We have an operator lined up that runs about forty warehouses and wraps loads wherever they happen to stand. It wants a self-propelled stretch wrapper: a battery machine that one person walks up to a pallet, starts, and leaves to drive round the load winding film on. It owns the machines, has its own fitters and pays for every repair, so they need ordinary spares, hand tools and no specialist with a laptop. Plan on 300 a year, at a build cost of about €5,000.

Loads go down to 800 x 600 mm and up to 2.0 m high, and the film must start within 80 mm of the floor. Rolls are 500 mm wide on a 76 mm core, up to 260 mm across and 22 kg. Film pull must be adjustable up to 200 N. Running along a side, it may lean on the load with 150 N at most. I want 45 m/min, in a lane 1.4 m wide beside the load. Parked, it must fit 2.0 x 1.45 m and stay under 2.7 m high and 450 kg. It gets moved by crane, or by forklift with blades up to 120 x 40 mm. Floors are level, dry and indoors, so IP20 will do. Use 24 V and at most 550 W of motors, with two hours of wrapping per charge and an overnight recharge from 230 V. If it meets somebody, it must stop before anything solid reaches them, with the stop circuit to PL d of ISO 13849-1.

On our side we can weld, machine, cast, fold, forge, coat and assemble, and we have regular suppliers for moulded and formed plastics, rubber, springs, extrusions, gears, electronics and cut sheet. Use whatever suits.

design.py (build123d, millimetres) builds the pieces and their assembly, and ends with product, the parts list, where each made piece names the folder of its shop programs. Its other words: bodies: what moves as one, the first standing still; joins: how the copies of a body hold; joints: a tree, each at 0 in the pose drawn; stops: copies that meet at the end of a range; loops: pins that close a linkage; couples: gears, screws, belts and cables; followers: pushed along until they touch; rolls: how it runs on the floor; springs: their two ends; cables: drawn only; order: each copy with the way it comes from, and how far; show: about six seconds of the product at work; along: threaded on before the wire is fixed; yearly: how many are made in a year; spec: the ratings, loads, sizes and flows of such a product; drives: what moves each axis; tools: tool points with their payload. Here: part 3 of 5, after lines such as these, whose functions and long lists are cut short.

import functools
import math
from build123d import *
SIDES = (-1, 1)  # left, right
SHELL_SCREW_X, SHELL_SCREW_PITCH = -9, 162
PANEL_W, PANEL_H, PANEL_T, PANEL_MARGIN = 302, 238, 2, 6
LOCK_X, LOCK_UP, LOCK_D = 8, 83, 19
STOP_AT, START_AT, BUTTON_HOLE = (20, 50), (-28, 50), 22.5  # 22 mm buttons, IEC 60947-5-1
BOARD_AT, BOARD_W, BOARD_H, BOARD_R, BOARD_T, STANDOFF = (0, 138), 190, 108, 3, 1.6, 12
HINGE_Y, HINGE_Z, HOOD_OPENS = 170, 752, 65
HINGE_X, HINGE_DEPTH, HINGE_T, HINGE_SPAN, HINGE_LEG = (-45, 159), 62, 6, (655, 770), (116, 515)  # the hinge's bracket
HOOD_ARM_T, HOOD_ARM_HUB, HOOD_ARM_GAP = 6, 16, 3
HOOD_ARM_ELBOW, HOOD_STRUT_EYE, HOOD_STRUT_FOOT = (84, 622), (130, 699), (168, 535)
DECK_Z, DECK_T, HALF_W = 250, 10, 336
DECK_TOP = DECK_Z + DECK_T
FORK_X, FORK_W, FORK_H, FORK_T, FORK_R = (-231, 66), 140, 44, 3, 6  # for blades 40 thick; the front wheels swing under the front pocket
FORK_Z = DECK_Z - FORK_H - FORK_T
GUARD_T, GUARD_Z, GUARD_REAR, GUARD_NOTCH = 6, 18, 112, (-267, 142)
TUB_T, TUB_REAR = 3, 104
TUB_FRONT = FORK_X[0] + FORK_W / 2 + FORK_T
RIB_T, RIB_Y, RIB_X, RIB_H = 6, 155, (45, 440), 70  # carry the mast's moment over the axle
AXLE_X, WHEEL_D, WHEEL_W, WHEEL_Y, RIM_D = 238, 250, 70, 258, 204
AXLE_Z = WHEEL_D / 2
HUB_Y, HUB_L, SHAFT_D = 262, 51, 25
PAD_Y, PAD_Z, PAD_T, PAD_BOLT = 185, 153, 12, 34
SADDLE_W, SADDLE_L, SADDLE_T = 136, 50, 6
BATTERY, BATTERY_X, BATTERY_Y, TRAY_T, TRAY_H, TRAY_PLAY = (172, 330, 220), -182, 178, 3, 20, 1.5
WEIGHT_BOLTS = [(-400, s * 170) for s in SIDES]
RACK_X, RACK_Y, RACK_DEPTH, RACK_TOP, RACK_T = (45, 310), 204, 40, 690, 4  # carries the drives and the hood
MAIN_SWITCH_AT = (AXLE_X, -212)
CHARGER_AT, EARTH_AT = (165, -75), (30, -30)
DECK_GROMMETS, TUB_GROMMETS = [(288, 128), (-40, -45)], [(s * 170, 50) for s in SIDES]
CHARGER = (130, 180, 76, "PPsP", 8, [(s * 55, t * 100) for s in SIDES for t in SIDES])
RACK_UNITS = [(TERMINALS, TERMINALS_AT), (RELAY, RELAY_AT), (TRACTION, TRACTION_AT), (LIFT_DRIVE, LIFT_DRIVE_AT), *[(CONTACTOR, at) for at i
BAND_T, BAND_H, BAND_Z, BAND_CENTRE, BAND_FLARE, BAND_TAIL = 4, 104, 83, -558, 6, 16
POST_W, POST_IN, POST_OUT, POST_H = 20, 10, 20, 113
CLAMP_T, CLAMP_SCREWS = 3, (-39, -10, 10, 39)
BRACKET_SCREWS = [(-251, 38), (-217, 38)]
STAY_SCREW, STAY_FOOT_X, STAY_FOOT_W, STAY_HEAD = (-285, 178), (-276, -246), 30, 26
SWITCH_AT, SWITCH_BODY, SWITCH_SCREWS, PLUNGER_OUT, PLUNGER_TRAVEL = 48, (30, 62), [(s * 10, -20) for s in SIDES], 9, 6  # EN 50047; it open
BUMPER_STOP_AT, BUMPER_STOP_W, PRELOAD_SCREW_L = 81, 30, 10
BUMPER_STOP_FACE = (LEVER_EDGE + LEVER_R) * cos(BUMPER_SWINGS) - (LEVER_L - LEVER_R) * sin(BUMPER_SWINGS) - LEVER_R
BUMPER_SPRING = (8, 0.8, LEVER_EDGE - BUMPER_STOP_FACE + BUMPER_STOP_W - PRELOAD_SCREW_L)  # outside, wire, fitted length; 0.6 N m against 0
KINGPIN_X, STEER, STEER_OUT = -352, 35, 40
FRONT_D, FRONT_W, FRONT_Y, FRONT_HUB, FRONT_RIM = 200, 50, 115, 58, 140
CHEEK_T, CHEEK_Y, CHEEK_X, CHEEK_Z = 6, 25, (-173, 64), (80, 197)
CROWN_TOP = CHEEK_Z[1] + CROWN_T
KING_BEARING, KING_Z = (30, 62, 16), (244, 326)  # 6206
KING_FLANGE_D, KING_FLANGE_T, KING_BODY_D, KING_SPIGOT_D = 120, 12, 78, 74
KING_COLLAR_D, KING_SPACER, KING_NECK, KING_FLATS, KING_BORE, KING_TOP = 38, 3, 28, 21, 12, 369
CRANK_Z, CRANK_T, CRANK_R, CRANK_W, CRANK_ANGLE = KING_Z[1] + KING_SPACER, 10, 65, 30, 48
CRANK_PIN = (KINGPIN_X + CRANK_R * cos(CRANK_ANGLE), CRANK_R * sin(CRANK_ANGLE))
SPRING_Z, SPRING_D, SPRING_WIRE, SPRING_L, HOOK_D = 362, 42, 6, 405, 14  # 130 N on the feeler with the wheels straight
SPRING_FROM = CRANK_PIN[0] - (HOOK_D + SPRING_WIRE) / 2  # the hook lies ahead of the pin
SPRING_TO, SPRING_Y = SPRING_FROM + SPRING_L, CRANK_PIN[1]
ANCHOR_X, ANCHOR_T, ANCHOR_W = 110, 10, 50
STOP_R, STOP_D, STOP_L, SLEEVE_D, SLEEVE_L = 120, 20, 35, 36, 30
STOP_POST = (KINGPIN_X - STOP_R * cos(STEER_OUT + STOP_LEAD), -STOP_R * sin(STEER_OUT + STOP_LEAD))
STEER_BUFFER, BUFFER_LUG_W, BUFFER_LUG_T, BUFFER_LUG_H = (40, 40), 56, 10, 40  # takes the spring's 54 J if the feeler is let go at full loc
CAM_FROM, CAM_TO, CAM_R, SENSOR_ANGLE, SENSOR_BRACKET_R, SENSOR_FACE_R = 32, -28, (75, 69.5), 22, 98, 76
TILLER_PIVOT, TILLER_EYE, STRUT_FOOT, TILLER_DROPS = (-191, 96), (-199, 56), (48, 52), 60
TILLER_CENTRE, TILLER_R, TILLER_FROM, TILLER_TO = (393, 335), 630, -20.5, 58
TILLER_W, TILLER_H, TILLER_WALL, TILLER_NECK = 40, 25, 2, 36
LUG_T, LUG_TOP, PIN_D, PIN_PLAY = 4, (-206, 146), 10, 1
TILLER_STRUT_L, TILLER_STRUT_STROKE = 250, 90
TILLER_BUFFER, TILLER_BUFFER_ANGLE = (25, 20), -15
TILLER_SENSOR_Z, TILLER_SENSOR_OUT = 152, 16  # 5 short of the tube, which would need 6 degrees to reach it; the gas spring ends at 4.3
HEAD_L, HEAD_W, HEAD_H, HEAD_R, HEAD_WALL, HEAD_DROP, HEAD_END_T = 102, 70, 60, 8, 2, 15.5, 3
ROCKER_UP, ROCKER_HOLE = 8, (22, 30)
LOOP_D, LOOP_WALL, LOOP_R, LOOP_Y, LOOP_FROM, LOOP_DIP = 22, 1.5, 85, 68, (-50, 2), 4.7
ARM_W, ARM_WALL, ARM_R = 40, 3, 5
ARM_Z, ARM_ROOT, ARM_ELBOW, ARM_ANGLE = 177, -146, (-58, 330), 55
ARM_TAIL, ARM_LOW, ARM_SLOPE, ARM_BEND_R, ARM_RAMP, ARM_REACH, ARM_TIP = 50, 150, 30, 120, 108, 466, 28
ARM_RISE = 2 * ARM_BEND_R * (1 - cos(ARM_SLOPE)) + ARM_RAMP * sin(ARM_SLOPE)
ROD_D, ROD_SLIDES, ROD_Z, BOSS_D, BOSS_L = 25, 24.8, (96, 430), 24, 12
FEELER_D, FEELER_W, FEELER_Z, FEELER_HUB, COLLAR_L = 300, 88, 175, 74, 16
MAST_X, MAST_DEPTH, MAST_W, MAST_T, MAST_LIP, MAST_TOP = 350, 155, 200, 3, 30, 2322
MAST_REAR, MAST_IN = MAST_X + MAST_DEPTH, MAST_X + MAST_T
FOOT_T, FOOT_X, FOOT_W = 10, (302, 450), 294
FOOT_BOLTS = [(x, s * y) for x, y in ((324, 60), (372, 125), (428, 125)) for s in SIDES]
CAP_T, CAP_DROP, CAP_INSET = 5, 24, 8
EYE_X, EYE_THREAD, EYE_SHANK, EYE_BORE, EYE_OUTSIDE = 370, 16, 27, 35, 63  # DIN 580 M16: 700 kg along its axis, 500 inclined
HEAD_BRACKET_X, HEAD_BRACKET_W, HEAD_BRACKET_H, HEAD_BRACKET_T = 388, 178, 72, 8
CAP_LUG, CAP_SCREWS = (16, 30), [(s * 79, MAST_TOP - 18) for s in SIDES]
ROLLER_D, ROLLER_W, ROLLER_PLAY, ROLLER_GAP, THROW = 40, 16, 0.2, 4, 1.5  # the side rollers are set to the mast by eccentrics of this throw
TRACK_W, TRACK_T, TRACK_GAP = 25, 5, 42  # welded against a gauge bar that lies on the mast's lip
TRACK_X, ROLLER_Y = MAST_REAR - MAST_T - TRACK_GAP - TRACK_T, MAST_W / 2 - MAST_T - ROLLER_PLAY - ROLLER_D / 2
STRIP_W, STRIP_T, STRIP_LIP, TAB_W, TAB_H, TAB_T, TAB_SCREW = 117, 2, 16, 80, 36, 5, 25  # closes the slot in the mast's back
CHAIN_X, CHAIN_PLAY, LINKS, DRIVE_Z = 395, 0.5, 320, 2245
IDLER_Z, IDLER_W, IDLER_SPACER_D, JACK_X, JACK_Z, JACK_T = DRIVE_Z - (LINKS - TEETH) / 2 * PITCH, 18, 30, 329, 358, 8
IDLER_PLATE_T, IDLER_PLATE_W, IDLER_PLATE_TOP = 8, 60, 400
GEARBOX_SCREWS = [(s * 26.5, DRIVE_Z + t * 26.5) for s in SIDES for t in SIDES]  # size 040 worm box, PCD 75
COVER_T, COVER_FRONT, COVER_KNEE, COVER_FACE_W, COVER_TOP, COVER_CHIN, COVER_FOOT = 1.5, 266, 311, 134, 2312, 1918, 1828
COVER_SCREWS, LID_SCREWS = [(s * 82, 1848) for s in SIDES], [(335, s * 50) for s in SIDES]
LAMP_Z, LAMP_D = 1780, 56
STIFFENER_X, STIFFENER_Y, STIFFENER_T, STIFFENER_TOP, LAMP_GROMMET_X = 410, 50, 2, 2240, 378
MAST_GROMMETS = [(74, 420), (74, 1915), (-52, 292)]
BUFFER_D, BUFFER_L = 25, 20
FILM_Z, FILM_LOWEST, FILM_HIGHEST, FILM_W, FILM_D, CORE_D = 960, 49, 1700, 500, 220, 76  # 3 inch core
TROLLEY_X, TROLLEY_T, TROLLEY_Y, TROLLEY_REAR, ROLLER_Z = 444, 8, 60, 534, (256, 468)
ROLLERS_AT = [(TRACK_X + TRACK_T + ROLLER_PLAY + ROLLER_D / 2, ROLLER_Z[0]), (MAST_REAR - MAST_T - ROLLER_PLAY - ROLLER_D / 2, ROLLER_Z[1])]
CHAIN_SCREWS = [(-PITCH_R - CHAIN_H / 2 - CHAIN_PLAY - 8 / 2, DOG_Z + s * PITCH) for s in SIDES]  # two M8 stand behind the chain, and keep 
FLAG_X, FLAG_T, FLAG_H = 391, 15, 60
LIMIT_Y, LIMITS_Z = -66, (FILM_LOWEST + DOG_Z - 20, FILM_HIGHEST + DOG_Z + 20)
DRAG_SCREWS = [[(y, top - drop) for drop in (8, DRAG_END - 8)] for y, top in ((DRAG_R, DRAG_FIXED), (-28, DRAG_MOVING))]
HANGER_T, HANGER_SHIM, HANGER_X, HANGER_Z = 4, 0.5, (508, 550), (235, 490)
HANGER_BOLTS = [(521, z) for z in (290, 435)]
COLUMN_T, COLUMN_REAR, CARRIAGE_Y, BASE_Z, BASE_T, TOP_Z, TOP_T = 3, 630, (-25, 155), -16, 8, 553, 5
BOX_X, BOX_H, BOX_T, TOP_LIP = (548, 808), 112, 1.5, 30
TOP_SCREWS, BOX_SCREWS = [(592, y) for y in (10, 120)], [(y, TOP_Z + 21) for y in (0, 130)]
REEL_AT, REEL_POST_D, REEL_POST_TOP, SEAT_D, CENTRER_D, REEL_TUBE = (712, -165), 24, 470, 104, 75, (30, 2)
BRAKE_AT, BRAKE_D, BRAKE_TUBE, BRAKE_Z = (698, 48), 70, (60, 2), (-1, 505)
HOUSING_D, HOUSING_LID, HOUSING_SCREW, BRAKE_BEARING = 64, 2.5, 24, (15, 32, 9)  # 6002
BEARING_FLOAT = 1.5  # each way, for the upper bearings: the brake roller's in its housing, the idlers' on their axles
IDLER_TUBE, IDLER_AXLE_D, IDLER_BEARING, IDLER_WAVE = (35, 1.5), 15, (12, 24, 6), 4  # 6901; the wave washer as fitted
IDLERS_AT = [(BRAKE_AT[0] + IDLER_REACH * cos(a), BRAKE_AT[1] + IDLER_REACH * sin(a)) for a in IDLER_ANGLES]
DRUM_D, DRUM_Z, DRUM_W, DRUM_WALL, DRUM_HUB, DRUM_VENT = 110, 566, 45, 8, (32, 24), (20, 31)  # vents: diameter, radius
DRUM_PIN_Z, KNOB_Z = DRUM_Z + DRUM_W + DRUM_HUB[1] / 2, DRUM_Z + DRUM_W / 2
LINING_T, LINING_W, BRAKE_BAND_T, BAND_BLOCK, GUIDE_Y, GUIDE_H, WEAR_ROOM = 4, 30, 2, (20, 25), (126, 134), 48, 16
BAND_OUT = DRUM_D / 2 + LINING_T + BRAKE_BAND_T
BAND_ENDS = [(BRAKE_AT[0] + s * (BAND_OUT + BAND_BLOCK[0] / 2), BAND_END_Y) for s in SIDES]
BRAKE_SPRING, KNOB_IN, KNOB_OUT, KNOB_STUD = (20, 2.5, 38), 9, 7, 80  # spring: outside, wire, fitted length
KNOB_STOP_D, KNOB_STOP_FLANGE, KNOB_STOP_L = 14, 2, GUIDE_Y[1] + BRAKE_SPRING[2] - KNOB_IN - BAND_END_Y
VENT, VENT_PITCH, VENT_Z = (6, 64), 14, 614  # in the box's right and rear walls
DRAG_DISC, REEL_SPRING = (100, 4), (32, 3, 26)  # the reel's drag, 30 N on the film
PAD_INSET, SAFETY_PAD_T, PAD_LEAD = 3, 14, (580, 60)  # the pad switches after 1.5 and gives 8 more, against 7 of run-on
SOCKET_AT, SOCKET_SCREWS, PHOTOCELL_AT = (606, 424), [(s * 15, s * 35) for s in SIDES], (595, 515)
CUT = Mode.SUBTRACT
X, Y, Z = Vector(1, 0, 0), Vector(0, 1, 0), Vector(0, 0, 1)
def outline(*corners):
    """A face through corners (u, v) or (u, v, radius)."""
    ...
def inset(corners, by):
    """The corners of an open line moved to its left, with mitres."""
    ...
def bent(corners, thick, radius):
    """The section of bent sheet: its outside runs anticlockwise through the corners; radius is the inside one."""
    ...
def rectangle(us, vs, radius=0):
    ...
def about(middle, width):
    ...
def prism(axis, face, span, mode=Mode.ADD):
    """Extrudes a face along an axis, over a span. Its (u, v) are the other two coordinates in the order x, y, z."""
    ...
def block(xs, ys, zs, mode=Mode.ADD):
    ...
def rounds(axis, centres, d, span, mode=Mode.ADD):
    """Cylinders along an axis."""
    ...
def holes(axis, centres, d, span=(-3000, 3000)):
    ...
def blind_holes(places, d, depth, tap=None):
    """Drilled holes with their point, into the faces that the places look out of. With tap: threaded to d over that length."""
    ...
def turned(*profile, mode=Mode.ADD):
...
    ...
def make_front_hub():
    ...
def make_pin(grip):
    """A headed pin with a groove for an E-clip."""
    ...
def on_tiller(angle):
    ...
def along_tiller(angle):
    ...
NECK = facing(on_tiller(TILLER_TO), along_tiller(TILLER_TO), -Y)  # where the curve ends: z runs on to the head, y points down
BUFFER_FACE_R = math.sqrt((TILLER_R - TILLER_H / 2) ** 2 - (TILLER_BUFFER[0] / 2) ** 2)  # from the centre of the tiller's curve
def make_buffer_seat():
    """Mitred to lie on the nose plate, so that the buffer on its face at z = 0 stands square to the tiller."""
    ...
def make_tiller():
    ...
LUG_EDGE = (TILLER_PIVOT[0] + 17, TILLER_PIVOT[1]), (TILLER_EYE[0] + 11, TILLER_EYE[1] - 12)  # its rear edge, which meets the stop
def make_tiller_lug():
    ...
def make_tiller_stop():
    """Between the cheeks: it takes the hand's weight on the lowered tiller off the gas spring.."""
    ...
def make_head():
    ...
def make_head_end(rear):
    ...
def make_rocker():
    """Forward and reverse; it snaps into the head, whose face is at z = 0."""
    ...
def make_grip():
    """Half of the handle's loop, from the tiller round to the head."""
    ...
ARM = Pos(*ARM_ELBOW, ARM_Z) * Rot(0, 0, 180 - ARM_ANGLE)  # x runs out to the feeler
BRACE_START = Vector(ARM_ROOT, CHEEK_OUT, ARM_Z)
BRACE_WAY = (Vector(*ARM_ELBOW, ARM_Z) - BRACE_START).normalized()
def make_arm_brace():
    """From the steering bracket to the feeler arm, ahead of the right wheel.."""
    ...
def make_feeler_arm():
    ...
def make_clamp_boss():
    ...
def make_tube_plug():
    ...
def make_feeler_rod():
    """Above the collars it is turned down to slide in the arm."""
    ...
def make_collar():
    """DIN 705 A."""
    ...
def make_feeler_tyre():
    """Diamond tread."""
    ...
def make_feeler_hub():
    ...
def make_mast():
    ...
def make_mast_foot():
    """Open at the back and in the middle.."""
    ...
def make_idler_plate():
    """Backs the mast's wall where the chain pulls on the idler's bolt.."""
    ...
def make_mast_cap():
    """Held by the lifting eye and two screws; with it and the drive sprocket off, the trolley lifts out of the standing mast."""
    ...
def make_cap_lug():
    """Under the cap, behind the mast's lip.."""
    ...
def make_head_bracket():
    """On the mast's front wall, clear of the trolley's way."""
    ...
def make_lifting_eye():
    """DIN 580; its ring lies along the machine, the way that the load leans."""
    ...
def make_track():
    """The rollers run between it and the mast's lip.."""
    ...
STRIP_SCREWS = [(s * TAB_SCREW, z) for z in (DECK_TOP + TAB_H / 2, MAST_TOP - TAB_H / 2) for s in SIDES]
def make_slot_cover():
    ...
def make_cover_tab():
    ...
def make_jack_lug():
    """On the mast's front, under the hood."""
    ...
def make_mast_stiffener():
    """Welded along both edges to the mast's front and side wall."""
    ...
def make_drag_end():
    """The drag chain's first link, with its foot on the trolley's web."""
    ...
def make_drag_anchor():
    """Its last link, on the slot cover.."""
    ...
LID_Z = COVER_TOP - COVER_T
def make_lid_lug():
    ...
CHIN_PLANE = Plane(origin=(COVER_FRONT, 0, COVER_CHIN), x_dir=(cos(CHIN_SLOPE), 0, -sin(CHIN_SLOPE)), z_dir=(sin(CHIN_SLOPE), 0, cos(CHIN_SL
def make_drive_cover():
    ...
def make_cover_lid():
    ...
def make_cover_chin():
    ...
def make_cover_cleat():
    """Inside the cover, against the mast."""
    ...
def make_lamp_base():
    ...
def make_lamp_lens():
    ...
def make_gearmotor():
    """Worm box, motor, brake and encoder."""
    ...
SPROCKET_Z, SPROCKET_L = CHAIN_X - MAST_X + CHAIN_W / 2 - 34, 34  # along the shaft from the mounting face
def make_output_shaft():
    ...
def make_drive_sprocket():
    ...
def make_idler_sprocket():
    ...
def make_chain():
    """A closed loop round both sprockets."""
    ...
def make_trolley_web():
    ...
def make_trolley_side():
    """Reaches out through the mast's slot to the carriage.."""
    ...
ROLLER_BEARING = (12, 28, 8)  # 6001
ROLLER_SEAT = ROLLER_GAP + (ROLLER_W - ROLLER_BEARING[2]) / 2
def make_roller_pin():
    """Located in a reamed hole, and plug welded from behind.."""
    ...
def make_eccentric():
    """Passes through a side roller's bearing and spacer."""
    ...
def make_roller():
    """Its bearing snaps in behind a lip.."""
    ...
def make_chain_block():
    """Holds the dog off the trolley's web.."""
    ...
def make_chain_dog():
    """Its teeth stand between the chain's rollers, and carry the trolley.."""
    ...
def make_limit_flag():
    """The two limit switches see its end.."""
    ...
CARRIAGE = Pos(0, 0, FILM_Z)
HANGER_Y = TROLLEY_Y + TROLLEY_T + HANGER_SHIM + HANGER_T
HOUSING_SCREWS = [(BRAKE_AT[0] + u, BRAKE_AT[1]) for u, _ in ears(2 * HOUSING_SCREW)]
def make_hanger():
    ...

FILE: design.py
def make_column_cap():
    (left, right), front = CARRIAGE_Y, HANGER_X[1] + COLUMN_T
    with BuildPart() as part:
        prism("z", outline((front, left + COLUMN_T, 5), (COLUMN_REAR - 4, left + COLUMN_T), (COLUMN_REAR - 4, right - COLUMN_T), (front, right - COLUMN_T, 5)), (-BASE_T, 0))
        holes("z", TOP_SCREWS, 8)
    return part.part


def base_outline(less=0):
    (left, right), (x, y), nose = CARRIAGE_Y, REEL_AT, SEAT_D / 2 + 6
    corners = [(BOX_X[0] - 4, right + 6, 8), (BOX_X[0] - 4, left - 30, 30), (x - nose + 20, y - nose, nose), (x + nose, y - nose, nose), (x + nose, left - 40, 60),
               (BOX_X[1] - 8, left, 20), (BOX_X[1] - 8, right + 6, 30)]
    return outline(*[(*at, old[2] - less) for at, old in zip(inset([corners[-1], *corners, corners[0]], less)[1:-1], corners)])


BASE_SCREWS = {10: [REEL_AT], 5: HOUSING_SCREWS, 6: IDLERS_AT}


def make_base_plate():
    """Its screws are countersunk, so that nothing hard stands into the safety pad."""
    with BuildPart() as part:
        prism("z", base_outline(), (-BASE_T, 0))
        holes("z", [BRAKE_AT], 26)
        holes("z", [PAD_LEAD], 10)
        for d, points in BASE_SCREWS.items():
            with Locations(*on_level(points, -BASE_T, -Z)):
                CounterSinkHole(CLEAR[d] / 2, COUNTERSUNK[d][0] / 2, counter_sink_angle=90)
    return part.part


def make_safety_pad():
    """The carriage's lowest face, unbroken under the roll: 50 N on it stop the lift.."""
    with BuildPart() as part:
        prism("z", base_outline(PAD_INSET), (-SAFETY_PAD_T, 0))
        fillet(part.edges().group_by(Axis.Z)[0], 4)
        holes("z", HOUSING_SCREWS + IDLERS_AT, 14)
    return part.part


def make_top_plate():
    (front, rear), (left, right) = (BOX_X[0] + BOX_T, BOX_X[1] - BOX_T), CARRIAGE_Y
    with BuildPart() as part:
        prism("y", bent([(front, TOP_Z + TOP_LIP), (front, TOP_Z), (rear, TOP_Z), (rear, TOP_Z + TOP_LIP)], TOP_T, TOP_T), (left + BOX_T + 0.5, right - BOX_T - 0.5))
        holes("z", TOP_SCREWS, CLEAR[8])
        holes("z", [BRAKE_AT], 26)
        holes("z", HOUSING_SCREWS, CLEAR[5])
        holes("z", IDLERS_AT, CLEAR[6])
        holes("x", BOX_SCREWS, 5)
    return part.part


def make_brake_box():
    (front, rear), (left, right), top, bend = BOX_X, CARRIAGE_Y, TOP_Z + BOX_H, 2 * BOX_T + 1
    with BuildPart() as part:
        prism("y", bent([(rear, TOP_Z), (rear, top), (front, top), (front, TOP_Z)], BOX_T, BOX_T), (left + bend, right - bend))
        prism("x", bent([(right, TOP_Z), (right, top), (left, top), (left, TOP_Z)], BOX_T, BOX_T), (front + bend, rear - bend))
        for wall in ((left, left + BOX_T), (right - BOX_T, right)):  # the long walls close the corners
            block(BOX_X, wall, (TOP_Z, top - bend))
        holes("x", BOX_SCREWS, CLEAR[5])
        holes("y", [(BAND_ENDS[1][0], KNOB_Z)], BRAKE_SPRING[0] + 3, (right - BOX_T, right))
        for axis, middle, count, wall in (("y", BRAKE_AT[0] - 30, 10, right), ("x", (left + right) / 2, 7, rear)):
            for k in range(count):
                prism(axis, rectangle(about(middle + (k - (count - 1) / 2) * VENT_PITCH, VENT[0]), about(VENT_Z, VENT[1]), VENT[0] / 2), (wall - BOX_T, wall), CUT)
    return part.part

def make_bearing_housing(play=0):
    """Stands on z = 0, and shuts the bearing in against the plate; in the upper one it floats."""
    seat, wide = BRAKE_BEARING[1], BRAKE_BEARING[2] + 2 * play
    high = wide + HOUSING_LID
    with BuildPart() as part:
        turned((seat + 1, 0), (HOUSING_D - 1, 0), (HOUSING_D, CHAMFER), (HOUSING_D, high - 1), (HOUSING_D - 2, high), (seat - 5, high), (seat - 5, wide), (seat, wide), (seat, CHAMFER))
        holes("z", ears(2 * HOUSING_SCREW), 5)
    return part.part


JOURNAL_FLANGE, JOURNAL_PLUG = 2, 20
JOURNALS = {"lower": (BRAKE_Z[0] - BASE_Z - BRAKE_BEARING[2], BRAKE_Z[0] - BASE_Z + 2), "upper": (TOP_Z - BEARING_FLOAT - BRAKE_BEARING[2] - BRAKE_Z[1], DRUM_Z + DRUM_W + DRUM_HUB[1] - BRAKE_Z[1])}


def make_journal(which):
    """Knurled, and pressed into the brake roller's tube, whose end is at z = 0."""
    (shoulder, end), d, plug, seat = JOURNALS[which], BRAKE_TUBE[0], BRAKE_TUBE[0] - 2 * BRAKE_TUBE[1] + 2 * PRESS, BRAKE_BEARING[0]
    with BuildPart() as part:
        turned((0, -JOURNAL_PLUG), (plug - 2, -JOURNAL_PLUG), (plug, 2 - JOURNAL_PLUG), (plug, 0), (d, 0), (d, JOURNAL_FLANGE), (19, JOURNAL_FLANGE), (19, shoulder), (seat, shoulder),
               (seat, end - 1), (seat - 2, end), (0, end))
        if which == "upper":
            holes("x", [(0, DRUM_PIN_Z - BRAKE_Z[1])], 5)
    return part.part


def make_brake_drum():
    """A cup, with its rim toward the bearing and vents in its web.."""
    (hub, high), (vent, radius), bore, web, inside = DRUM_HUB, DRUM_VENT, BRAKE_BEARING[0] + 0.02, DRUM_W - DRUM_WALL, DRUM_D - 2 * DRUM_WALL
    with BuildPart() as part:
        turned((inside + 2, 0), (DRUM_D - 2, 0), (DRUM_D, 1), (DRUM_D, DRUM_W - 1), (DRUM_D - 2, DRUM_W), (hub, DRUM_W), (hub, DRUM_W + high - 1), (hub - 2, DRUM_W + high),
               (bore, DRUM_W + high), (bore, web + CHAMFER), (bore + 1, web), (inside, web), (inside, 1))
        holes("x", [(0, DRUM_PIN_Z - DRUM_Z)], 5)
        with PolarLocations(radius, 4, 45):
            Cylinder(vent / 2, 2 * DRUM_W, mode=CUT)
    return part.part


def make_brake_lining():
    """Bonded to the band.."""
    with BuildPart() as part:
        turned((DRUM_D, -LINING_W / 2), (DRUM_D + 2 * LINING_T, -LINING_W / 2), (DRUM_D + 2 * LINING_T, LINING_W / 2), (DRUM_D, LINING_W / 2))
        split(bisect_by=Plane.XZ)
    return part.part


def make_brake_band():
    """Half round the drum."""
    with BuildPart() as part:
        with BuildSketch(Plane.XY.offset(-LINING_W / 2)):
            with BuildLine():
                for r in (BAND_OUT, BAND_OUT - BRAKE_BAND_T):
                    CenterArc((0, 0), r, 180, 180)
                for s, (_, y) in zip(SIDES, BAND_ENDS):
                    Polyline(*[(s * r, end) for r, end in ((BAND_OUT, 0), (BAND_OUT, y - BRAKE_AT[1]), (BAND_OUT - BRAKE_BAND_T, y - BRAKE_AT[1]), (BAND_OUT - BRAKE_BAND_T, 0))])
            make_face()
        extrude(amount=LINING_W, dir=Z)
    return part.part


def make_band_block():
    """On each end of the band: the knob's stud draws one, and a bolt with a jam nut holds the other and takes up the lining's wear.."""
    with BuildPart() as part:
        block(about(0, BAND_BLOCK[0]), (-BAND_BLOCK[1], 0), about(0, LINING_W))
        holes("y", ORIGIN, 10)
    return part.part


def make_brake_guide():
    """Stands on the top plate, and takes the pull of both ends of the band.."""
    (front, rear), low = about(BRAKE_AT[0], 2 * BAND_OUT + 2 * BAND_BLOCK[0] + 12), TOP_Z + TOP_T
    with BuildPart() as part:
        prism("y", outline((front, low), (rear, low), (rear, low + GUIDE_H, 10), (front, low + GUIDE_H, 10)), GUIDE_Y)
        for (x, _), d in zip(BAND_ENDS, (CLEAR[10], KNOB_STOP_D + 2 * CUT_PLAY)):
            holes("y", [(x, KNOB_Z)], d)
    return part.part


KNOB_Y = GUIDE_Y[1] + BRAKE_SPRING[2] + KNOB_STOP_FLANGE


def make_knob_stop():
    """Its flange lies between knob and spring. It slides through the guide and lands on the band's block, so however hard the knob is turned, only the spring pulls the band.."""
    bore, flange, tip = 10.5, BRAKE_SPRING[0], -KNOB_STOP_L
    with BuildPart() as part:
        turned((bore, tip), (KNOB_STOP_D - 1, tip), (KNOB_STOP_D, tip + CHAMFER), (KNOB_STOP_D, 0), (flange, 0), (flange, KNOB_STOP_FLANGE - CHAMFER), (flange - 1, KNOB_STOP_FLANGE),
               (bore, KNOB_STOP_FLANGE))
    return part.part


def make_knob():
    """DIN 6336 star knob with an M10 stud."""
    with BuildPart() as part:
        turned(*shank(10, KNOB_STUD), (20, 0), (20, 24), (63, 28, 3), (63, 44, 5), (0, 44))
        with PolarLocations(36, 7):
            Cylinder(10, 100, mode=CUT)
    return part.part


IDLER_CAP_L, IDLER_CAP_LIP = 16, 2


def make_idler_cap():
    """Knurled, and pressed into the idler's tube, whose end is at z = 0.."""
    d, plug, seat, wide = IDLER_TUBE[0], IDLER_TUBE[0] - 2 * IDLER_TUBE[1] + 2 * PRESS, IDLER_BEARING[1] - 0.01, IDLER_BEARING[2]
    with BuildPart() as part:
        turned((seat - 5, -IDLER_CAP_L), (plug - 2, -IDLER_CAP_L), (plug, 2 - IDLER_CAP_L), (plug, 0), (d, 0), (d, IDLER_CAP_LIP), (seat + 1, IDLER_CAP_LIP), (seat, IDLER_CAP_LIP - CHAMFER),
               (seat, IDLER_CAP_LIP - wide), (seat - 5, IDLER_CAP_LIP - wide))
    return part.part


def make_idler_axle():
    """Stands between the plates."""
    seat, sunk = IDLER_BEARING[0] - 0.01, IDLER_BEARING[2] - IDLER_CAP_LIP
    low, high = BRAKE_Z[0] + sunk, BRAKE_Z[1] - sunk - BEARING_FLOAT
    with BuildPart() as part:
        turned((0, BASE_Z), (seat - 1, BASE_Z), (seat, BASE_Z + CHAMFER), (seat, low), (IDLER_AXLE_D, low), (IDLER_AXLE_D, high), (seat, high), (seat, TOP_Z - CHAMFER),
               (seat - 1, TOP_Z), (0, TOP_Z))
        blind_holes([facing(Z * BASE_Z, -Z), facing(Z * TOP_Z, Z)], 6, 20, tap=15)
    return part.part


def make_reel_post():
    """Bright bar, tapped at both ends.."""
    with BuildPart() as part:
        rounds("z", ORIGIN, REEL_POST_D, (REEL_Z, REEL_POST_TOP))
        chamfer(part.edges().filter_by(GeomType.CIRCLE), CHAMFER)
        blind_holes([facing(Z * REEL_Z, -Z), facing(Z * REEL_POST_TOP, Z)], 10, 30, tap=22)
    return part.part


REEL_WASHER, CENTRER_L, CENTRER_SOCKET, CORE_OVER, SEAT_RIM = 4, 60, 25, 5, 70
REEL_Z = BASE_Z + DRAG_DISC[1]
# three ribs on the seat bite 1 into the card core, and carry 8 N m of the 4 that the drag asks; a cutter leaves them standing, so many degrees to each side
CORE_RIBS, CORE_RIB_D, CORE_RIB_TOP, CORE_RIB_LEAD, CORE_RIB_CUTTER, CORE_RIB_ANGLE = 3, 78, 15, 18, 8, 5
FLUTE_R = (CENTRER_D + CORE_RIB_CUTTER) / 2


def make_drag_disc():
    """Clamped under the post."""
    with BuildPart() as part:
        rounds("z", ORIGIN, DRAG_DISC[0], (BASE_Z, REEL_Z))
        holes("z", ORIGIN, CLEAR[10])
    return part.part


def make_reel_seat():
    """The roll's weight presses its core over the ribs, down to the flange, and so the core turns the seat against the drag."""
    bore, tube, foot, top = REEL_POST_D + 0.2, REEL_TUBE[0] - 2 * PRESS, REEL_Z, CENTRER_L
    with BuildPart() as part:
        turned((bore, foot + 1), (SEAT_RIM, foot + 1), (SEAT_RIM, foot), (SEAT_D - 2, foot), (SEAT_D, foot + 1), (SEAT_D, -CORE_OVER - 1), (SEAT_D - 2, -CORE_OVER),
               (CORE_RIB_D, -CORE_OVER), (CORE_RIB_D, CORE_RIB_TOP), (CENTRER_D - 1, CORE_RIB_TOP + CORE_RIB_LEAD), (CENTRER_D - 30, top),
               (tube + 1, top), (tube, top - CHAMFER), (tube, top - CENTRER_SOCKET), (bore, top - CENTRER_SOCKET))
        with BuildSketch(Plane.XY.offset(-CORE_OVER)):
            with BuildLine(mode=Mode.PRIVATE):
                flute = CenterArc((0, 0), FLUTE_R, CORE_RIB_ANGLE, 360 / CORE_RIBS - 2 * CORE_RIB_ANGLE)
            with PolarLocations(0, CORE_RIBS):
                SlotArc(flute, CORE_RIB_CUTTER)
        extrude(amount=top, dir=Z, mode=CUT)
    return part.part


def make_reel_centrer():
    bore, tube = REEL_POST_D + 0.2, REEL_TUBE[0] - 2 * PRESS
    with BuildPart() as part:
        turned((tube + 1, 0), (CENTRER_D - 10, 0), (CENTRER_D, 10), (CENTRER_D, CENTRER_L - 25), (CENTRER_D - 25, CENTRER_L), (bore, CENTRER_L), (bore, CENTRER_SOCKET),
               (tube, CENTRER_SOCKET), (tube, CHAMFER))
    return part.part


def make_film_roll():
    """With the grooves that the seat's ribs press into its core."""
    core = CORE_D + 14
    with BuildPart() as part:
        turned((CORE_D, -CORE_OVER), (core, -CORE_OVER), (core, 0), (FILM_D, 0, 2), (FILM_D, FILM_W, 2), (core, FILM_W), (core, FILM_W + CORE_OVER), (CORE_D, FILM_W + CORE_OVER))
        add(make_reel_seat(), mode=CUT)
    return part.part


def make_socket():
    """The carriage's cable connector, on z = 0."""
    with BuildPart() as part:
        prism("z", rectangle(about(0, 40), about(0, 2 * SOCKET_SCREWS[1][1] + 12), 3), (0, 4))
        prism("z", rectangle(about(0, 38), about(0, 60), 4), (4, 12))
        holes("z", SOCKET_SCREWS, CLEAR[3])
    return part.part


def make_plug():
    with BuildPart() as part:
        prism("z", rectangle(about(0, 38), about(0, 60), 4), (12, 40))
        fillet(part.edges().group_by(Axis.Z)[-1], 3)
        rounds("y", [(0, 26)], 20, (-50, -30))
        rounds("y", [(0, 26)], 26, (-72, -50))
    return part.part


# ---- Places -------------------------------------------------------------------------------------
def each(part, places):
    return [place * part for place in places]


def on_level(points, z, way=Z):
    return [facing((x, y, z), way, X) for x, y in points]


def on_x(points, x, way):
    return [facing((x, y, z), way, Y) for y, z in points]


def on_y(points, y, way):
    return [facing((x, y, z), way, X) for x, z in points]


def up(places, by):
    """The places moved along their own z."""
    return [place * Pos(0, 0, by) for place in places]


def swung(point, centre, angle):
    """A point of a sketch turned clockwise about a centre."""
    return Vector(centre) + (Vector(point) - Vector(centre)).rotate(Axis.Z, -angle)


FLIP = Rot(180, 0, 0)
WHEELS = [facing((AXLE_X, 0, AXLE_Z), Y * s, X) for s in SIDES]
PAD_BOLTS = [(AXLE_X + u, s * PAD_Y) for s in SIDES for u, _ in ears(2 * PAD_BOLT)]
HINGES = [bumper_hinge(s) for s in SIDES]
BUMPER_STOPS = [on_bracket(s, BUMPER_STOP_AT, BUMPER_STOP_FACE) for s in SIDES]
BUMPER_SPRINGS = [stop * facing((0, PRELOAD_SCREW_L - BUMPER_STOP_W, PLUNGER_Z), Y) for stop in BUMPER_STOPS]
BUFFER_LUG = STEERING * Pos(-STOP_R, SLEEVE_D / 2 + STEER_BUFFER[1])
KING_BEARINGS = [Pos(KINGPIN_X, 0, z) for z in (KING_Z[0], KING_Z[1] - KING_BEARING[2])]
CRANK = Pos(KINGPIN_X, 0) * Rot(0, 0, CRANK_ANGLE - 90)
SENSOR_BRACKET = CRANK * Rot(0, 0, SENSOR_ANGLE + 90) * Pos(0, -SENSOR_BRACKET_R)
ANCHOR = facing((ANCHOR_X + ANCHOR_T, SPRING_Y, SPRING_Z), X, Y)
EYE_BOLT = facing((SPRING_TO + 0.8, SPRING_Y, SPRING_Z), -X, Y)  # the hook bears on the edges of the eye
FRONT_AXLE = STEERING * facing((0, 0, FRONT_D / 2), Y, X)
FRONT_WHEELS = [STEERING * facing((0, s * FRONT_Y, FRONT_D / 2), Y * s, X) for s in SIDES]
LONG_PINS = [STEERING * p for p in on_y([TILLER_PIVOT, STRUT_FOOT], -CHEEK_OUT, -Y)]
LUG_OUT = TILLER_W / 2 + LUG_T
SHORT_PIN = STEERING * on_y([TILLER_EYE], -LUG_OUT, -Y)[0]
LOWERED_EDGE = [Vector(p.X, 0, p.Y) for p in (swung(corner, TILLER_PIVOT, -TILLER_DROPS) for corner in LUG_EDGE)]
TILLER_STOP = STEERING * facing(LOWERED_EDGE[0], (LOWERED_EDGE[1] - LOWERED_EDGE[0]).cross(Y), LOWERED_EDGE[1] - LOWERED_EDGE[0])
STRUT_OPEN = (Vector(TILLER_EYE) - Vector(STRUT_FOOT)).length
STRUT_SHUT = (swung(TILLER_EYE, TILLER_PIVOT, -TILLER_DROPS) - Vector(STRUT_FOOT)).length
STRUT_WAY = Vector(TILLER_EYE[0] - STRUT_FOOT[0], 0, TILLER_EYE[1] - STRUT_FOOT[1])
TILLER_TUBE = STEERING * facing((STRUT_FOOT[0], 0, STRUT_FOOT[1]), STRUT_WAY, Y)
TILLER_ROD = STEERING * facing((TILLER_EYE[0], 0, TILLER_EYE[1]), -STRUT_WAY, Y)
TO_TILLER = along_tiller(TILLER_BUFFER_ANGLE).cross(Y)
BUFFER_SEAT = STEERING * facing(on_tiller(TILLER_BUFFER_ANGLE) - TO_TILLER * (TILLER_R - BUFFER_FACE_R + TILLER_BUFFER[1]), TO_TILLER, -along_tiller(TILLER_BUFFER_ANGLE))
HEAD = STEERING * NECK * Pos(0, HEAD_DROP, TILLER_NECK)
FEELER = STEERING * ARM * Pos(ARM_REACH, 0, -ARM_Z)
ROD_CLAMP = STEERING * ARM * facing((ARM_REACH, 0, ARM_RISE), -Y)
COLLARS = up([FEELER], FEELER_Z - FEELER_HUB / 2 - COLLAR_L) + up([FEELER], FEELER_Z + FEELER_HUB / 2 + 0.5)
DRIVE = facing((MAST_X, 0, DRIVE_Z), X, Y)
IDLER = facing((MAST_X, 0, IDLER_Z), X, Y)
IDLER_SEAT = CHAIN_X - MAST_X - IDLER_W / 2
STANDOFF_L = IDLER_SEAT - MAST_T
HANGER_HOLES = [CARRIAGE * p for s in SIDES for p in on_y(HANGER_BOLTS, s * HANGER_Y, Y * s)]
MAIN_ROLLERS = [CARRIAGE * p for s in SIDES for p in on_y(ROLLERS_AT, s * (TROLLEY_Y + TROLLEY_T), Y * s)]
SIDE_ROLLERS = [CARRIAGE * facing((TROLLEY_X, s * ROLLER_Y, z), -X, Y) for s in SIDES for z in ROLLER_Z]
ROLLERS = MAIN_ROLLERS + SIDE_ROLLERS
BRAKE = CARRIAGE * Pos(*BRAKE_AT)
HOUSINGS = [BRAKE * Pos(0, 0, BASE_Z), BRAKE * Pos(0, 0, TOP_Z) * FLIP]
BRAKE_BEARINGS = [HOUSINGS[0], HOUSINGS[1] * Pos(0, 0, BEARING_FLOAT)]
IDLERS = [CARRIAGE * Pos(*at) for at in IDLERS_AT]
IDLER_ENDS = [place * end for place in IDLERS for end in (Pos(0, 0, BRAKE_Z[0]) * FLIP, Pos(0, 0, BRAKE_Z[1]))]
LOW_SPACER, HIGH_SPACER = BRAKE_Z[0] - IDLER_CAP_LIP - BASE_Z, TOP_Z - BRAKE_Z[1] - IDLER_CAP_LIP - IDLER_WAVE
REEL = CARRIAGE * Pos(*REEL_AT)
CENTRER_Z = REEL_POST_TOP - REEL_SPRING[2] - REEL_WASHER - CENTRER_L
REEL_TUBE_L = CENTRER_Z + 2 * CENTRER_SOCKET - CENTRER_L
BAND_ANCHOR, KNOB = (CARRIAGE * facing((x, 0, KNOB_Z), Y, X) for x, _ in BAND_ENDS)
SOCKET_PLACE = CARRIAGE * on_y([SOCKET_AT], CARRIAGE_Y[0], -Y)[0]
# each sensor: the face of the sheet that it looks out of, the sheet's thickness, how far it stands out
SENSORS = [(SENSOR_BRACKET * facing((0, 0, STEERING_SENSOR_Z), Y, X), 3, SENSOR_BRACKET_R - SENSOR_FACE_R),
           (STEERING * facing((CHEEK_X[0], 0, TILLER_SENSOR_Z), -X, Y), CHEEK_T, TILLER_SENSOR_OUT),
           *[(facing((MAST_IN, LIMIT_Y, z), X, Y), MAST_T, FLAG_X - 2 - MAST_IN) for z in LIMITS_Z], (CARRIAGE * on_y([PHOTOCELL_AT], CARRIAGE_Y[1], Y)[0], COLUMN_T, 20)]
PANEL = PANEL_PLANE.location
BOARD = PANEL * Pos(*BOARD_AT, PANEL_T - STANDOFF - BOARD_T)
BUTTONS = [PANEL * Pos(*at, PANEL_T) for at in (STOP_AT, START_AT)]
STOP_BEZEL, START_BEZEL = 22, 11
LOCK = RECESS_PLANE.location * Pos(0, LOCK_UP)
LOCK_CAM = LOCK * Pos(0, 0, -LOCK_L - LOCK_CAM_T - 0.2)
HOOD_ARMS_X = (HINGE_X[0] - HOOD_ARM_GAP - HOOD_ARM_T, HINGE_X[1] + HOOD_ARM_GAP)
STAY_SHUT = (Vector(HOOD_STRUT_EYE) - Vector(HOOD_STRUT_FOOT)).length
STAY_OPEN = (swung(HOOD_STRUT_EYE, HINGE, HOOD_OPENS) - Vector(HOOD_STRUT_FOOT)).length
STAY_STROKE, STAY_SHOULDERS, EYE_W = 80, (25, 16), 10  # its screws on the bracket and on the arm
STAY_SEATS = [facing((HINGE_X[1], *HOOD_STRUT_FOOT), X), facing((HOOD_ARMS_X[1] + HOOD_ARM_T, *HOOD_STRUT_EYE), X)]
HOOD_PIVOTS = [facing((x, HINGE_Y, HINGE_Z), X * s) for x, s in zip(HINGE_X, SIDES)]
STAY_X, STAY_WAY = HINGE_X[1] + STAY_SHOULDERS[0] - EYE_W / 2 - 0.3, Vector(0, HOOD_STRUT_EYE[0] - HOOD_STRUT_FOOT[0], HOOD_STRUT_EYE[1] - HOOD_STRUT_FOOT[1])
STAY_TUBE, STAY_ROD = facing((STAY_X, *HOOD_STRUT_FOOT), STAY_WAY, X), facing((STAY_X, *HOOD_STRUT_EYE), -STAY_WAY, X)
BATTERIES = [Pos(BATTERY_X, s * BATTERY_Y, DECK_TOP + TRAY_T) * Rot(0, 0, -90 * s) for s in SIDES]
CHARGER_PLACE, EARTH = Pos(*CHARGER_AT, DECK_TOP) * Rot(0, 0, -90), Pos(*EARTH_AT, DECK_TOP) * Rot(0, 0, -90)
MAIN_SWITCH_PLACE = Pos(*MAIN_SWITCH_AT, DECK_TOP) * Rot(0, 0, 180)
LAMP = facing((MAST_X, 0, LAMP_Z), -X, Y)


def on_rack(at):
    return facing((at[0], RACK_Y, at[1]), -Y, X)


def plugs(kind):
    return [place * Pos(tip) for unit, place in [*[(unit, on_rack(at)) for unit, at in RACK_UNITS], (CHARGER, CHARGER_PLACE)] for tip in terminals(unit, kind)]


if __name__ == "__main__":
    assembly = Compound(children=[
        Pos(0, 0, DECK_Z) * make_deck(),  # Deck-1
        *each(make_fork_channel(), [Pos(x, 0, FORK_Z) for x in FORK_X]),  # Fork channel
        make_tub(),  # Tub-1
        Pos(0, GUARD_T / 2 - HALF_W) * make_side_guard(-1),  # Left side guard-1
        Pos(0, HALF_W - GUARD_T / 2) * make_side_guard(1),  # Right side guard-1
        *each(make_saddle(), [Pos(AXLE_X, s * PAD_Y, PAD_Z) for s in SIDES]),  # Saddle
        *each(make_weld_nut(10), on_level(PAD_BOLTS, PAD_Z + SADDLE_T)),  # Weld nut M10
        *each(make_weld_nut(12), on_level(FOOT_BOLTS, DECK_Z, -Z)),  # Weld nut M12
        *each(make_shell_rail(), [Pos(SHELL_SCREW_X, 0) * Rot(0, 0, 90 - 90 * s) for s in SIDES]),  # Shell rail
        *each(make_rib(), [Pos(0, s * RIB_Y) for s in SIDES]),  # Rib
        *each(make_battery_tray(), [Pos(BATTERY_X, s * BATTERY_Y, DECK_TOP) for s in SIDES]),  # Battery tray
        make_rack(),  # Rack-1
        *each(make_stop_post(), on_level([STOP_POST], DECK_Z, -Z) + [STEERING * Pos(-STOP_R, 0, CROWN_TOP)]),  # Steering post
        BUFFER_LUG * make_buffer_lug(),  # Buffer lug-1
        BUFFER_LUG * facing((0, 0, STEER_BUFFER_Z), -Y) * make_buffer(*STEER_BUFFER, 8),  # Steering buffer-1
        Pos(ANCHOR_X, 0) * make_spring_anchor(),  # Spring anchor-1
        SENSOR_BRACKET * Pos(0, 0, DECK_TOP) * make_sensor_bracket(),  # Sensor bracket-1
        *each(make_cover_tab(), [Pos(MAST_REAR - STRIP_T, 0, z) for _, z in STRIP_SCREWS[::2]]),  # Cover tab
        *each(make_grommet(DECK_T), on_level(DECK_GROMMETS, DECK_Z)),  # Chassis grommet
        *each(make_grommet(TUB_T), on_x(TUB_GROMMETS, TUB_FRONT, X)),  # Tub grommet
        Pos(0, 0, DECK_TOP) * make_counterweight(),  # Counterweight-1
        *each(make_bolt(12, 30), on_level(WEIGHT_BOLTS, DECK_Z, -Z)),  # Counterweight bolt
        # drive axle
        Pos(AXLE_X, 0, AXLE_Z) * make_transaxle(),  # Transaxle-1
        *each(make_half_shaft(), WHEELS),  # Half shaft
        *each(make_cap_screw(10, 30), on_level(PAD_BOLTS, PAD_Z - PAD_T, -Z)),  # Transaxle screw
        *each(make_key(8, 7, 40), [w * Pos(0, SHAFT_D / 2 - 4, KEY_AT) for w in WHEELS]),  # Wheel key
        *each(make_drive_disc(), WHEELS),  # Drive wheel disc
        *each(make_drive_tyre(), WHEELS),  # Drive tyre
        *each(make_ring(11, 34, 3), up(WHEELS, HUB_Y + HUB_L) + up([REEL], REEL_POST_TOP)),  # End washer M10
        *each(make_ring(10.7, 16.6, 2), up(WHEELS, HUB_Y + HUB_L + 3)),  # Lock washer
        *each(make_bolt(10, 20), up(WHEELS, HUB_Y + HUB_L + 5) + up([REEL], REEL_POST_TOP + 3)),  # End bolt M10
        # bumper
        make_bumper_bracket(-1),  # Left bumper bracket-1
        make_bumper_bracket(1),  # Right bumper bracket-1
        make_bracket_stay(),  # Bracket stay-1
        *each(make_bumper_stop(), BUMPER_STOPS),  # Bumper stop
        *each(make_coil(BUMPER_SPRING), BUMPER_SPRINGS),  # Bumper spring
        *each(make_set_screw(10, PRELOAD_SCREW_L), [place * FLIP * Pos(0, 0, PRELOAD_SCREW_L) for place in BUMPER_SPRINGS]),  # Preload screw
        *each(make_button_screw(6, 10), [p for s in SIDES for p in on_y(BRACKET_SCREWS, s * HALF_W, Y * s)] + on_y([STAY_SCREW], -HALF_W, -Y)),  # Bracket screw
        *each(make_bumper_post(), HINGES),  # Bumper post
        *each(make_bumper_lever(), [h * Pos(0, 0, s * (SWITCH_Z + PLUNGER_Z - BAND_Z)) for h, s in zip(HINGES, SIDES)]),  # Bumper lever
        *each(make_ring(5, 8, 18), [h * facing(Z * s * (POST_H / 2 - 13), Z * s) for h in HINGES for s in SIDES]),  # Bumper pin
        *each(make_bumper_switch(), [bumper_switch(s) for s in SIDES]),  # Bumper switch
        *each(make_plunger(), [bumper_switch(s) for s in SIDES]),  # Switch plunger
        *each(make_cap_screw(4, 35), [bumper_switch(s) * Pos(*at, SWITCH_BODY[0]) for s in SIDES for at in SWITCH_SCREWS]),  # Switch screw
        make_bumper_band(),  # Bumper band-1
        *each(make_bumper_clamp(), [h * Pos(0, POST_OUT + BAND_T) for h in HINGES]),  # Bumper clamp
        *each(make_button_screw(5, 16), [h * facing((0, POST_OUT + BAND_T + CLAMP_T, z), Y) for h in HINGES for z in CLAMP_SCREWS]),  # Bumper screw
        # steering
        Pos(KINGPIN_X, 0) * make_kingpin_housing(),  # Kingpin housing-1
        *each(make_cap_screw(8, 20), on_level(KING_HOLES, DECK_TOP + KING_FLANGE_T)),  # Kingpin screw
        *each(make_bearing_ring(KING_BEARING, True), KING_BEARINGS),  # Kingpin bearing outer
        *each(make_bearing_ring(KING_BEARING, False), KING_BEARINGS),  # Kingpin bearing inner

        Pos(KINGPIN_X, 0, KING_Z[0] + KING_BEARING[2]) * make_sleeve(30.2, KING_COLLAR_D, KING_Z[1] - KING_Z[0] - 2 * KING_BEARING[2]),  # Kingpin sleeve-1
        Pos(KINGPIN_X, 0, KING_Z[1]) * make_sleeve(30.2, KING_COLLAR_D, KING_SPACER),  # Kingpin spacer-1
        STEERING * make_kingpin(),  # Kingpin-1
        CRANK * Pos(0, 0, CRANK_Z) * make_steering_crank(),  # Steering crank-1
        Pos(*CRANK_PIN, CRANK_Z + CRANK_T) * make_crank_pin(),  # Crank pin-1
        Pos(KINGPIN_X, 0, CRANK_Z + CRANK_T) * make_ring(21, 37, 3),  # Kingpin washer-1
        Pos(KINGPIN_X, 0, CRANK_Z + CRANK_T + 3) * make_nut(20, insert=6),  # Kingpin nut-1
        facing((SPRING_FROM, SPRING_Y, SPRING_Z), X, Y) * make_steering_spring(),  # Steering spring-1
        EYE_BOLT * make_eye_bolt(110),  # Eye bolt-1
        ANCHOR * Pos(0, 0, -ANCHOR_T) * FLIP * make_nut(10, high=5),  # Anchor jam nut-1
        ANCHOR * make_ring(10.5, 20, 2),  # Anchor washer-1
        ANCHOR * Pos(0, 0, 2) * make_nut(10, insert=3),  # Anchor nut-1
        STEERING * Pos(-STOP_R, 0, CROWN_TOP + STOP_L - SLEEVE_L) * make_tube(SLEEVE_D, (SLEEVE_D - STOP_D) / 2, SLEEVE_L),  # Stop sleeve-1
        *each(make_cheek(), [STEERING * Pos(0, s * (CHEEK_Y + CHEEK_T / 2)) for s in SIDES]),  # Steering cheek
        STEERING * Pos(0, 0, CHEEK_Z[1]) * make_crown(),  # Steering crown-1
        STEERING * Pos(CHEEK_X[0], 0) * make_nose_plate(),  # Nose plate-1
        TILLER_STOP * make_tiller_stop(),  # Tiller stop-1
        FRONT_AXLE * make_front_axle(),  # Front axle-1
        *each(make_ring(20, 47, FRONT_HUB), up(FRONT_WHEELS, -FRONT_HUB / 2)),  # Front wheel bearing
        *each(make_front_hub(), FRONT_WHEELS),  # Front wheel hub
        *each(make_front_tyre(), FRONT_WHEELS),  # Front tyre
        *each(make_ring(9, 28, 3), up(FRONT_WHEELS, FRONT_HUB / 2)),  # End washer M8
        *each(make_bolt(8, 16), up(FRONT_WHEELS, FRONT_HUB / 2 + 3)),  # End bolt M8
        SENSORS[0][0] * Pos(0, 0, SENSORS[0][2]) * make_sensor(),  # Steering sensor-1
        *each(make_sensor(), [face * Pos(0, 0, out) for face, _, out in SENSORS[1:4]]),  # Proximity switch
        *each(make_nut(12, high=6), [p for face, sheet, _ in SENSORS[:4] for p in (face, face * Pos(0, 0, -sheet) * FLIP)]),  # Sensor nut
        SENSORS[4][0] * Pos(0, 0, SENSORS[4][2]) * make_sensor(18),  # Photocell-1
        *each(make_nut(18, 24, 4), [SENSORS[4][0], SENSORS[4][0] * Pos(0, 0, -COLUMN_T) * FLIP]),  # Photocell nut
        # tiller
        BUFFER_SEAT * make_buffer_seat(),  # Buffer seat-1
        BUFFER_SEAT * make_buffer(*TILLER_BUFFER, 8),  # Tiller buffer-1
        STEERING * make_tiller(),  # Tiller-1
        *each(make_tiller_lug(), [STEERING * Pos(0, s * (LUG_OUT - LUG_T / 2)) for s in SIDES]),  # Tiller lug
        HEAD * make_head_end(False),  # Head front-1
        HEAD * Pos(0, 0, HEAD_END_T) * make_head(),  # Tiller head-1
        HEAD * Pos(0, 0, HEAD_END_T + HEAD_L) * make_head_end(True),  # Head back-1
        HEAD * Pos(0, -ROCKER_UP, 2 * HEAD_END_T + HEAD_L) * make_rocker(),  # Travel switch-1
        *each(make_grip(), [STEERING * NECK * Pos(0, LOOP_FROM[1], LOOP_FROM[0]) * Rot(90 - LOOP_DIP, 90 - 90 * s, 0) for s in SIDES]),  # Grip
        *each(make_pin(2 * CHEEK_OUT), LONG_PINS),  # Long pin
        SHORT_PIN * make_pin(2 * LUG_OUT),  # Short pin-1
        *each(make_e_clip(), up(LONG_PINS, -2 * CHEEK_OUT - PIN_PLAY - 1.05) + up([SHORT_PIN], -2 * LUG_OUT - PIN_PLAY - 1.05) + up(MAIN_ROLLERS, ROLLER_SEAT + ROLLER_BEARING[2] + 0.15)),  # E-clip
        *each(make_sleeve(PIN_D + 0.2, 16, CHEEK_Y - 5.5), [LONG_PINS[1] * Pos(0, 0, -CHEEK_OUT) * turn * Pos(0, 0, 5.1) for turn in (Pos(), FLIP)]),  # Long spacer
        *each(make_sleeve(PIN_D + 0.2, 16, TILLER_W / 2 - 5.5), [SHORT_PIN * Pos(0, 0, -LUG_OUT) * turn * Pos(0, 0, 5.1) for turn in (Pos(), FLIP)]),  # Short spacer
        TILLER_TUBE * make_strut_tube(TILLER_STRUT_L - TILLER_STRUT_STROKE, TILLER_STRUT_STROKE, PIN_D, EYE_W),  # Tiller gas spring-1
        TILLER_ROD * make_strut_rod(TILLER_STRUT_STROKE, PIN_D, EYE_W),  # Tiller gas spring rod-1
        # feeler
        STEERING * facing(BRACE_START, Z, BRACE_WAY) * make_arm_brace(),  # Arm brace-1
        STEERING * ARM * make_feeler_arm(),  # Feeler arm-1
        ROD_CLAMP * Pos(0, 0, ARM_W / 2) * make_clamp_boss(),  # Clamp boss-1
        ROD_CLAMP * Pos(0, 0, ROD_SLIDES / 2 + 25) * make_cap_screw(10, 25),  # Rod screw-1
        *each(make_tube_plug(), [STEERING * ARM * facing(at, way, Y) for at, way in (((ARM_REACH + ARM_TIP, 0, ARM_RISE), X), ((-ARM_TAIL, 0, 0), -X))]),  # Tube plug
        FEELER * make_feeler_rod(),  # Feeler rod-1
        *each(make_collar(), COLLARS),  # Collar
        *each(make_set_screw(8, 8), [c * facing((ROD_D / 2 + 8, 0, COLLAR_L / 2), X) for c in COLLARS]),  # Collar screw
        FEELER * Pos(0, 0, FEELER_Z) * make_feeler_hub(),  # Feeler hub-1
        FEELER * Pos(0, 0, FEELER_Z) * make_feeler_tyre(),  # Feeler tyre-1
        # mast
        make_mast(),  # Mast-1
        Pos(0, 0, DECK_TOP) * make_mast_foot(),  # Mast foot-1
        *each(make_bolt(12, 30), on_level(FOOT_BOLTS, DECK_TOP + FOOT_T)),  # Mast bolt
        *each(make_track(), [Pos(TRACK_X, s * (MAST_W / 2 - MAST_T - TRACK_W / 2)) for s in SIDES]),  # Track
        *each(make_weld_nut(6), on_x(COVER_SCREWS, MAST_IN, X)),  # Weld nut M6
        Pos(0, 0, MAST_TOP) * make_mast_cap(),  # Mast cap-1
        *each(make_cap_lug(), [Pos(MAST_REAR - MAST_T, y) for y, _ in CAP_SCREWS]),  # Cap lug
        *each(make_button_screw(6, 10), on_x(CAP_SCREWS, MAST_REAR, X)),  # Cap screw
        make_head_bracket(),  # Head bracket-1
        Pos(EYE_X, 0, MAST_TOP - HEAD_BRACKET_T) * FLIP * make_weld_nut(EYE_THREAD),  # Weld nut M16-1
        make_mast_stiffener(),  # Mast stiffener-1
        facing((LAMP_GROMMET_X, STIFFENER_Y, LAMP_Z), Y) * make_grommet(STIFFENER_T),  # Stiffener grommet-1
        Pos(EYE_X, 0, MAST_TOP + CAP_T) * make_lifting_eye(),  # Lifting eye-1
        Pos(MAST_X, 0) * make_idler_plate(),  # Idler plate-1
        Pos(0, 0, JACK_Z) * make_jack_lug(),  # Jack lug-1
        Pos(0, 0, LID_Z) * make_lid_lug(),  # Lid lug-1
        *each(make_buffer(BUFFER_D, BUFFER_L), on_level([LIFT_BUFFER_AT], DECK_TOP) + on_level([LIFT_BUFFER_AT], MAST_TOP, -Z)),  # Lift buffer
        *each(make_grommet(MAST_T), on_x(MAST_GROMMETS, MAST_X, X)),  # Mast grommet
        make_slot_cover(),  # Slot cover-1
        make_drive_cover(),  # Drive cover-1
        Pos(0, 0, LID_Z) * make_cover_lid(),  # Cover lid-1
        CHIN_PLANE.location * make_cover_chin(),  # Cover chin-1
        Pos(MAST_X, 0) * make_cover_cleat(),  # Cover cleat-1
        *each(make_button_screw(5, 8), on_x(STRIP_SCREWS, MAST_REAR, X) + on_level(LID_SCREWS, COVER_TOP) + on_x(DRAG_SCREWS[0], MAST_REAR, X)),  # Cover screw
        *each(make_button_screw(6, 12), on_x(COVER_SCREWS, MAST_X - 3, -X)),  # Cleat screw
        LAMP * make_lamp_base(),  # Lamp base-1
        LAMP * make_lamp_lens(),  # Lamp lens-1
        *each(make_nut(22, 27, 6), up([LAMP * FLIP], MAST_T) + up([b * FLIP for b in BUTTONS], PANEL_T)),  # Ring nut
        # lift
        Pos(MAST_X, 0, DRIVE_Z) * make_gearmotor(),  # Lift gearmotor-1
        DRIVE * make_output_shaft(),  # Lift shaft-1
        *each(make_cap_screw(6, 12), on_x(GEARBOX_SCREWS, MAST_IN, X)),  # Gearbox screw
        DRIVE * Pos(0, 18 / 2 - 3.5, SPROCKET_Z + 16) * make_key(6, 6, 25),  # Sprocket key-1
        DRIVE * Pos(0, 0, CHAIN_X - MAST_X) * make_drive_sprocket(),  # Drive sprocket-1
        DRIVE * Pos(0, 0, SPROCKET_Z + SPROCKET_L) * make_ring(6.6, 22, 2),  # End washer M6-1
        DRIVE * Pos(0, 0, SPROCKET_Z + SPROCKET_L + 2) * make_cap_screw(6, 16),  # Sprocket screw-1
        *each(make_sleeve(16.5, IDLER_SPACER_D, STANDOFF_L), [IDLER * Pos(0, 0, MAST_T), IDLER * FLIP * Pos(0, 0, IDLER_PLATE_T)]),  # Idler standoff
        IDLER * Pos(0, 0, IDLER_SEAT) * make_ring(16, 26, IDLER_W),  # Idler sprocket bearing-1
        IDLER * Pos(0, 0, CHAIN_X - MAST_X) * make_idler_sprocket(),  # Idler sprocket-1
        IDLER * Pos(0, 0, IDLER_SEAT + IDLER_W) * make_bolt(16, 120),  # Idler bolt-1
        IDLER * FLIP * Pos(0, 0, IDLER_PLATE_T + STANDOFF_L) * make_ring(17, 30, 3),  # Idler washer-1
        IDLER * FLIP * Pos(0, 0, IDLER_PLATE_T + STANDOFF_L + 3) * make_nut(16, insert=4.8),  # Idler nut-1
        Pos(JACK_X, 0, IDLER_Z + IDLER_SPACER_D / 2 + 45) * make_bolt(8, 45),  # Jack screw-1
        Pos(JACK_X, 0, JACK_Z + JACK_T) * make_nut(8, high=4),  # Jack nut-1
        Pos(CHAIN_X, 0) * make_chain(),  # Chain-1
        CARRIAGE * Pos(TROLLEY_X, 0) * make_trolley_web(),  # Trolley web-1
        *each(make_trolley_side(), [CARRIAGE * Pos(0, s * (TROLLEY_Y + TROLLEY_T / 2)) for s in SIDES]),  # Trolley side
        CARRIAGE * make_chain_block(),  # Chain block-1
        CARRIAGE * Pos(CHAIN_X, 0) * make_chain_dog(),  # Chain dog-1
        CARRIAGE * make_limit_flag(),  # Limit flag-1
        *each(make_bolt(8, 70), [CARRIAGE * p for p in on_x(CHAIN_SCREWS, TROLLEY_X + TROLLEY_T, X)]),  # Chain screw
        make_drag_anchor(),  # Drag chain anchor-1
        CARRIAGE * make_drag_end(),  # Drag chain-1
        *each(make_cap_screw(5, 10), [CARRIAGE * p for p in on_x(DRAG_SCREWS[1], TROLLEY_X + TROLLEY_T + 3, X)]),  # Drag chain screw
        *each(make_roller_pin(), MAIN_ROLLERS),  # Roller pin
        *each(make_sleeve(ROLLER_BEARING[0] + 0.1, 16, ROLLER_SEAT), SIDE_ROLLERS),  # Roller spacer
        *each(make_eccentric(), SIDE_ROLLERS),  # Eccentric
        *each(make_cap_screw(6, 30), [p * Pos(0, THROW, ROLLER_SEAT + ROLLER_BEARING[2] + 6) for p in SIDE_ROLLERS]),  # Eccentric screw
        *each(make_bearing_ring(ROLLER_BEARING, False), up(ROLLERS, ROLLER_SEAT)),  # Roller bearing inner
        *each(make_bearing_ring(ROLLER_BEARING, True), up(ROLLERS, ROLLER_SEAT)),  # Roller bearing outer
        *each(make_roller(), up(ROLLERS, ROLLER_GAP)),  # Trolley roller
        # film carriage
        CARRIAGE * make_hanger(),  # Carriage hanger-1
        *each(make_ring(8.1, 14, HANGER_SHIM), up(HANGER_HOLES, -HANGER_T - HANGER_SHIM)),  # Hanger shim
        *each(make_ring(8.4, 16, 1.6), HANGER_HOLES),  # Hanger washer
        *each(make_bolt(8, 16), up(HANGER_HOLES, 1.6)),  # Hanger bolt
